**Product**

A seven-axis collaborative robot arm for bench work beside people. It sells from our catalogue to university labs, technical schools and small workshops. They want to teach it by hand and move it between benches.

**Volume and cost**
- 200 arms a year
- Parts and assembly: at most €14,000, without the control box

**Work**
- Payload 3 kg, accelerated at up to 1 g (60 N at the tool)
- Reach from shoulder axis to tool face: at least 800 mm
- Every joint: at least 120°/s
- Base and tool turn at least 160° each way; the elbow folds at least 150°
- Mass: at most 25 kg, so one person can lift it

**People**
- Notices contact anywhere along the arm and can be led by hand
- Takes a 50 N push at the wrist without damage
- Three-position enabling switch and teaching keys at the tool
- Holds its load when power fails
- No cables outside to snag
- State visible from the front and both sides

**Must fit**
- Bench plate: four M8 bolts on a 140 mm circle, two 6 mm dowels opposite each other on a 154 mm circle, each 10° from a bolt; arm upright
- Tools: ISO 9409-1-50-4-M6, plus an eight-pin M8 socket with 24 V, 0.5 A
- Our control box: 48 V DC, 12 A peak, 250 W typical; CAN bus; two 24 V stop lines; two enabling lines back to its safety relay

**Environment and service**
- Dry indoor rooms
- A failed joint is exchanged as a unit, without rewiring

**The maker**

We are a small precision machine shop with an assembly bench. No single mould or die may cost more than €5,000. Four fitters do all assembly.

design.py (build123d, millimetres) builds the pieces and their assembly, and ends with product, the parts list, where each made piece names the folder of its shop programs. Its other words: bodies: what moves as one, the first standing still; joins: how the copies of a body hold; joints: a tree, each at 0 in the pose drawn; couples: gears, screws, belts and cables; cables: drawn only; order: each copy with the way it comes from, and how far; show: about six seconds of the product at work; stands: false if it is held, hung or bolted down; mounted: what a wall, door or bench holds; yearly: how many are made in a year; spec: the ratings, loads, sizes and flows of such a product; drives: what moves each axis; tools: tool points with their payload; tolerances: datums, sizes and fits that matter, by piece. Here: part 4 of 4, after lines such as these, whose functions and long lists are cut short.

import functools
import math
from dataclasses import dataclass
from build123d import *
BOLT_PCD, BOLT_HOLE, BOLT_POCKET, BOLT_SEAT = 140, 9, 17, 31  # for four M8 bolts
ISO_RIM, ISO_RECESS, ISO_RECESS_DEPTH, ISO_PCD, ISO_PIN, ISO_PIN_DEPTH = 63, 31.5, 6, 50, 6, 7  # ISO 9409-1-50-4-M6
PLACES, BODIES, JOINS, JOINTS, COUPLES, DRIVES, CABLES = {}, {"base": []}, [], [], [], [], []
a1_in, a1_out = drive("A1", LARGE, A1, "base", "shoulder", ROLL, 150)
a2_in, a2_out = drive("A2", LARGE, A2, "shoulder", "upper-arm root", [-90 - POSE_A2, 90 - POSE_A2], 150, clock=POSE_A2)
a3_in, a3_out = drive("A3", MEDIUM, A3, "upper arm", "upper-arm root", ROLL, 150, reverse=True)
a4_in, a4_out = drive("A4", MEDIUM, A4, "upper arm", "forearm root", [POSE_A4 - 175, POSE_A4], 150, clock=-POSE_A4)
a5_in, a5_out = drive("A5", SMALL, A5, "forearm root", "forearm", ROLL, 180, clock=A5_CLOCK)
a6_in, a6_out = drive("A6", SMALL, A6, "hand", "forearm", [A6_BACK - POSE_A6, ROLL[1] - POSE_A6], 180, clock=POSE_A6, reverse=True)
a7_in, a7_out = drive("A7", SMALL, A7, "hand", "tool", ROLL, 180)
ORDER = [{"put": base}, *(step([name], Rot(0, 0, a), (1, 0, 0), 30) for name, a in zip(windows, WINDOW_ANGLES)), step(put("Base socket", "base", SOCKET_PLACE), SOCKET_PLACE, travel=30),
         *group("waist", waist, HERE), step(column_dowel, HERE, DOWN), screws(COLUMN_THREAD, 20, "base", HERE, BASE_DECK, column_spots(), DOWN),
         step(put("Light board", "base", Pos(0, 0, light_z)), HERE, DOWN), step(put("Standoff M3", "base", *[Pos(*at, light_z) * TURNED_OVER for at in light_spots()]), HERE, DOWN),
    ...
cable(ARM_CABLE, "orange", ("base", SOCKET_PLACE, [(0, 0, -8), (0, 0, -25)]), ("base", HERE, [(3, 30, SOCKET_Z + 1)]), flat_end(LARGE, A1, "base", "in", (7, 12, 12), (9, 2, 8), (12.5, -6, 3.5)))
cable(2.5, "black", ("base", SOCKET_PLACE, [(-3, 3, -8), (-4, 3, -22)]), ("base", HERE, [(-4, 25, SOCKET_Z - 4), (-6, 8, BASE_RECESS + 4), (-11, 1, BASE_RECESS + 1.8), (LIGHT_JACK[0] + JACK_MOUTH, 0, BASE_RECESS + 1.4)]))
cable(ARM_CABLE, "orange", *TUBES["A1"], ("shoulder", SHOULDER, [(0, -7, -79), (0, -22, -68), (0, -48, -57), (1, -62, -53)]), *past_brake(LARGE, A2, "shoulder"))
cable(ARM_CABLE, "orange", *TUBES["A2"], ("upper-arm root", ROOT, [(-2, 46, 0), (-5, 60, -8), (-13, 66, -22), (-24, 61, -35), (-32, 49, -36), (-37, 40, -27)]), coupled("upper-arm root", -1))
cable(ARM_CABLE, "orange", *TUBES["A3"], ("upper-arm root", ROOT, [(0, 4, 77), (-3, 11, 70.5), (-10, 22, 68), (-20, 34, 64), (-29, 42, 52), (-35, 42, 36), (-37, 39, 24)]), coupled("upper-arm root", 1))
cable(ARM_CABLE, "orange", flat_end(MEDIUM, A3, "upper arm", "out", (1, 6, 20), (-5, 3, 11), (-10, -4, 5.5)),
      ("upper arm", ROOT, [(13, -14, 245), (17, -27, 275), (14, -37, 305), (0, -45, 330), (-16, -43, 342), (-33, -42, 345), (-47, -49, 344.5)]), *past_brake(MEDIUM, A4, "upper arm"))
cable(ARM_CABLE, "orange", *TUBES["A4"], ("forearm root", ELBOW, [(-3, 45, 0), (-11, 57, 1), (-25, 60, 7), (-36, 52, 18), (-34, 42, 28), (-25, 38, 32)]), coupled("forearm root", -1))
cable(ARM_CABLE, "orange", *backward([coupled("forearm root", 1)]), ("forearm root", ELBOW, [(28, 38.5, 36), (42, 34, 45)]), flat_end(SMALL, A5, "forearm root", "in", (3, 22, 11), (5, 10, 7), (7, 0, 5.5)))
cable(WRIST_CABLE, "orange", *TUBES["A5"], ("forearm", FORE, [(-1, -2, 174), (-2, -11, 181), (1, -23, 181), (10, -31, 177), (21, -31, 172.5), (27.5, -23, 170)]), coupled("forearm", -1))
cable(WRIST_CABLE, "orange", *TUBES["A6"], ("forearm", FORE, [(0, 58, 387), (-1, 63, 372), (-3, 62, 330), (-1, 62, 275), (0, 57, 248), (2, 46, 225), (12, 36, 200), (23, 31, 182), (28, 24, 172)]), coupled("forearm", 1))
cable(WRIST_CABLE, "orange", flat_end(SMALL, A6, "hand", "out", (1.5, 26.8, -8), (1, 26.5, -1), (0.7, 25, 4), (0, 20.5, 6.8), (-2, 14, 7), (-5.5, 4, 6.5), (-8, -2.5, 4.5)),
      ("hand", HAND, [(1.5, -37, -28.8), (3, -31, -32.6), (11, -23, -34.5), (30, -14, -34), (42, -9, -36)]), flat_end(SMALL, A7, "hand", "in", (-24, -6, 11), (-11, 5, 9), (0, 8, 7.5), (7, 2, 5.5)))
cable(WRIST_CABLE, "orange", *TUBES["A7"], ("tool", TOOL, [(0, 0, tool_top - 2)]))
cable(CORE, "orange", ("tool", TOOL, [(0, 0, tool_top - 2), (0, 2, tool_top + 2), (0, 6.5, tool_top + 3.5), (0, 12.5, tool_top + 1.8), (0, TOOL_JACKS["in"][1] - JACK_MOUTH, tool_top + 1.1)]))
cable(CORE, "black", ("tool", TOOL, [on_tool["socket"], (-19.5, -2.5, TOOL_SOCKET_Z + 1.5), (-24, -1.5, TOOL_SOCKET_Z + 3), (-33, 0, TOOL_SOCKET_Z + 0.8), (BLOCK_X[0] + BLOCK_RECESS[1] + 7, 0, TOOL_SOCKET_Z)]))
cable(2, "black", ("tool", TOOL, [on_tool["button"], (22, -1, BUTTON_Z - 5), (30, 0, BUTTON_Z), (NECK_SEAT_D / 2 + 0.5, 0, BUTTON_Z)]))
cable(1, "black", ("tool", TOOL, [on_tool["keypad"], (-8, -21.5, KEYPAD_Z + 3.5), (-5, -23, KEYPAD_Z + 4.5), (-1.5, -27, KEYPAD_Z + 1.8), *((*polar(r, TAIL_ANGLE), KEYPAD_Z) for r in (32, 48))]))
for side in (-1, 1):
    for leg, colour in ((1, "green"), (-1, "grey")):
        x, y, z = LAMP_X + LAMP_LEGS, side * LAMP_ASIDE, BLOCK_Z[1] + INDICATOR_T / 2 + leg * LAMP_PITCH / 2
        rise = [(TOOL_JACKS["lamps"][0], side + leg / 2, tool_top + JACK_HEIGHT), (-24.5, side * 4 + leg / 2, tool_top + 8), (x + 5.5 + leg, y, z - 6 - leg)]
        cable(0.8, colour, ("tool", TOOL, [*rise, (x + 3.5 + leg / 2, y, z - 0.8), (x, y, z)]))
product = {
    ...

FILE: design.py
    # The control box feeds the base socket, and an orange harness of ten cores runs on from board to board. It carries:
    #   48 V, 6 A (12 A peak) on two cores and two 6.5 A contacts a pole, fused in the box, whose chopper takes the braking energy.
    #   Every board has a 54 V clamp diode and converters for 100 V. No mains enters the arm.
    #   Two stop lines of 24 V, from the box's stop button. On each drive board line A switches the 12 V of the brake, and line B,
    #   behind it, that of the gate drivers; either takes the torque away. The box tests them with pulses in turn and each board reads
    #   both lines and both rails back, so a short to 48 V or between them shows. The box ramps the axes down before it opens them.
    #   To free a person, the box feeds the bus and line A alone from a battery: a chosen brake then lifts, and no motor can drive.
    #   Two enabling lines, 5 mA each, from the contacts of the enabling switch straight to the box's safety relay: in the middle position
    #   A closes to the tool's 24 V and B to ground. No chip touches them. In hand guiding the relay feeds the stop lines only while both
    #   carry current, so letting go, squeezing through, a broken or pinched core or a dead converter stops the arm.
    #   A CAN pair, 1 Mbit/s: seven drive boards, light board and tool board, each on its own oscillator.
    # At each joint the motor (red sleeve of three leads) hangs on its board's three-phase bridge. At rated torque, and for a
    #   second at peak, it takes 8 and 15 A (A1, A2) or 7 and 11 A (A3, A4) on three or more 6.5 A contacts a phase, or 2 and 5.4 A
    #   (A5 to A7) on one or two. The brake (blue lead; 12 V, 0.4 A) hangs on a low-side switch, the winding's thermistor (white lead)
    #   on a converter input, and the torque board (yellow lead; 3.3 V) on an I2C port; the reader of both encoders (3.3 V) is soldered to the board.
    # The light board has its own black lead from the socket. The tool board makes 24 V, 0.5 A and an RS-485 pair of its own for the
    #   tool socket, reads the keypad, passes the enabling switch on (black leads) and lights the indicator's two lamps (green and grey leads; 13 mA).
    # Each drive is built and tested with its length of harness in its tube, tied into a keyed bush at each end; between them the cores
    #   lie loose in their sleeve, so they can twist.
    # The arm parts at the boards' sockets and three in-line plugs. The housings of the boards' plugs aren't drawn
    "cables": CABLES,
    "order": ORDER,
    "show": [{"move": {"A1": -40, "A2": -35, "A4": 45, "A6": 25}, "seconds": 1.3},
             {"move": {"A2": -70, "A4": 35, "A6": 10, "A7": 90}, "seconds": 1},
             {"light": True, "seconds": 0.3},
             {"move": {"A1": 60, "A2": -45, "A3": 50, "A4": 95, "A5": -70, "A6": 40, "A7": -95}, "seconds": 1.6},
             {"move": {"A1": 110, "A2": -75, "A3": 0, "A4": 50, "A5": 0, "A6": 20, "A7": 0}, "seconds": 1.2},
             {"move": {"A1": 0, "A2": 0, "A4": 0, "A6": 0}, "seconds": 1.4}],
    "stands": False,
    "mounted": ["Base flange-1"],
    "spec": {"grams": 17000,
             "volts": 48, "watts": 250, "loads": [{"on": "Tool flange-1", "newtons": 60},  # the payload, speeding up at 1 g
                                                  {"on": "Hand cover-1", "newtons": 50, "way": [0, 1, 0]}],  # a hand that guides the arm
             "mates": [["Base flange-1", f"PCD {BOLT_PCD}"], ["Tool flange-1", f"PCD {ISO_PCD}"]]},
}
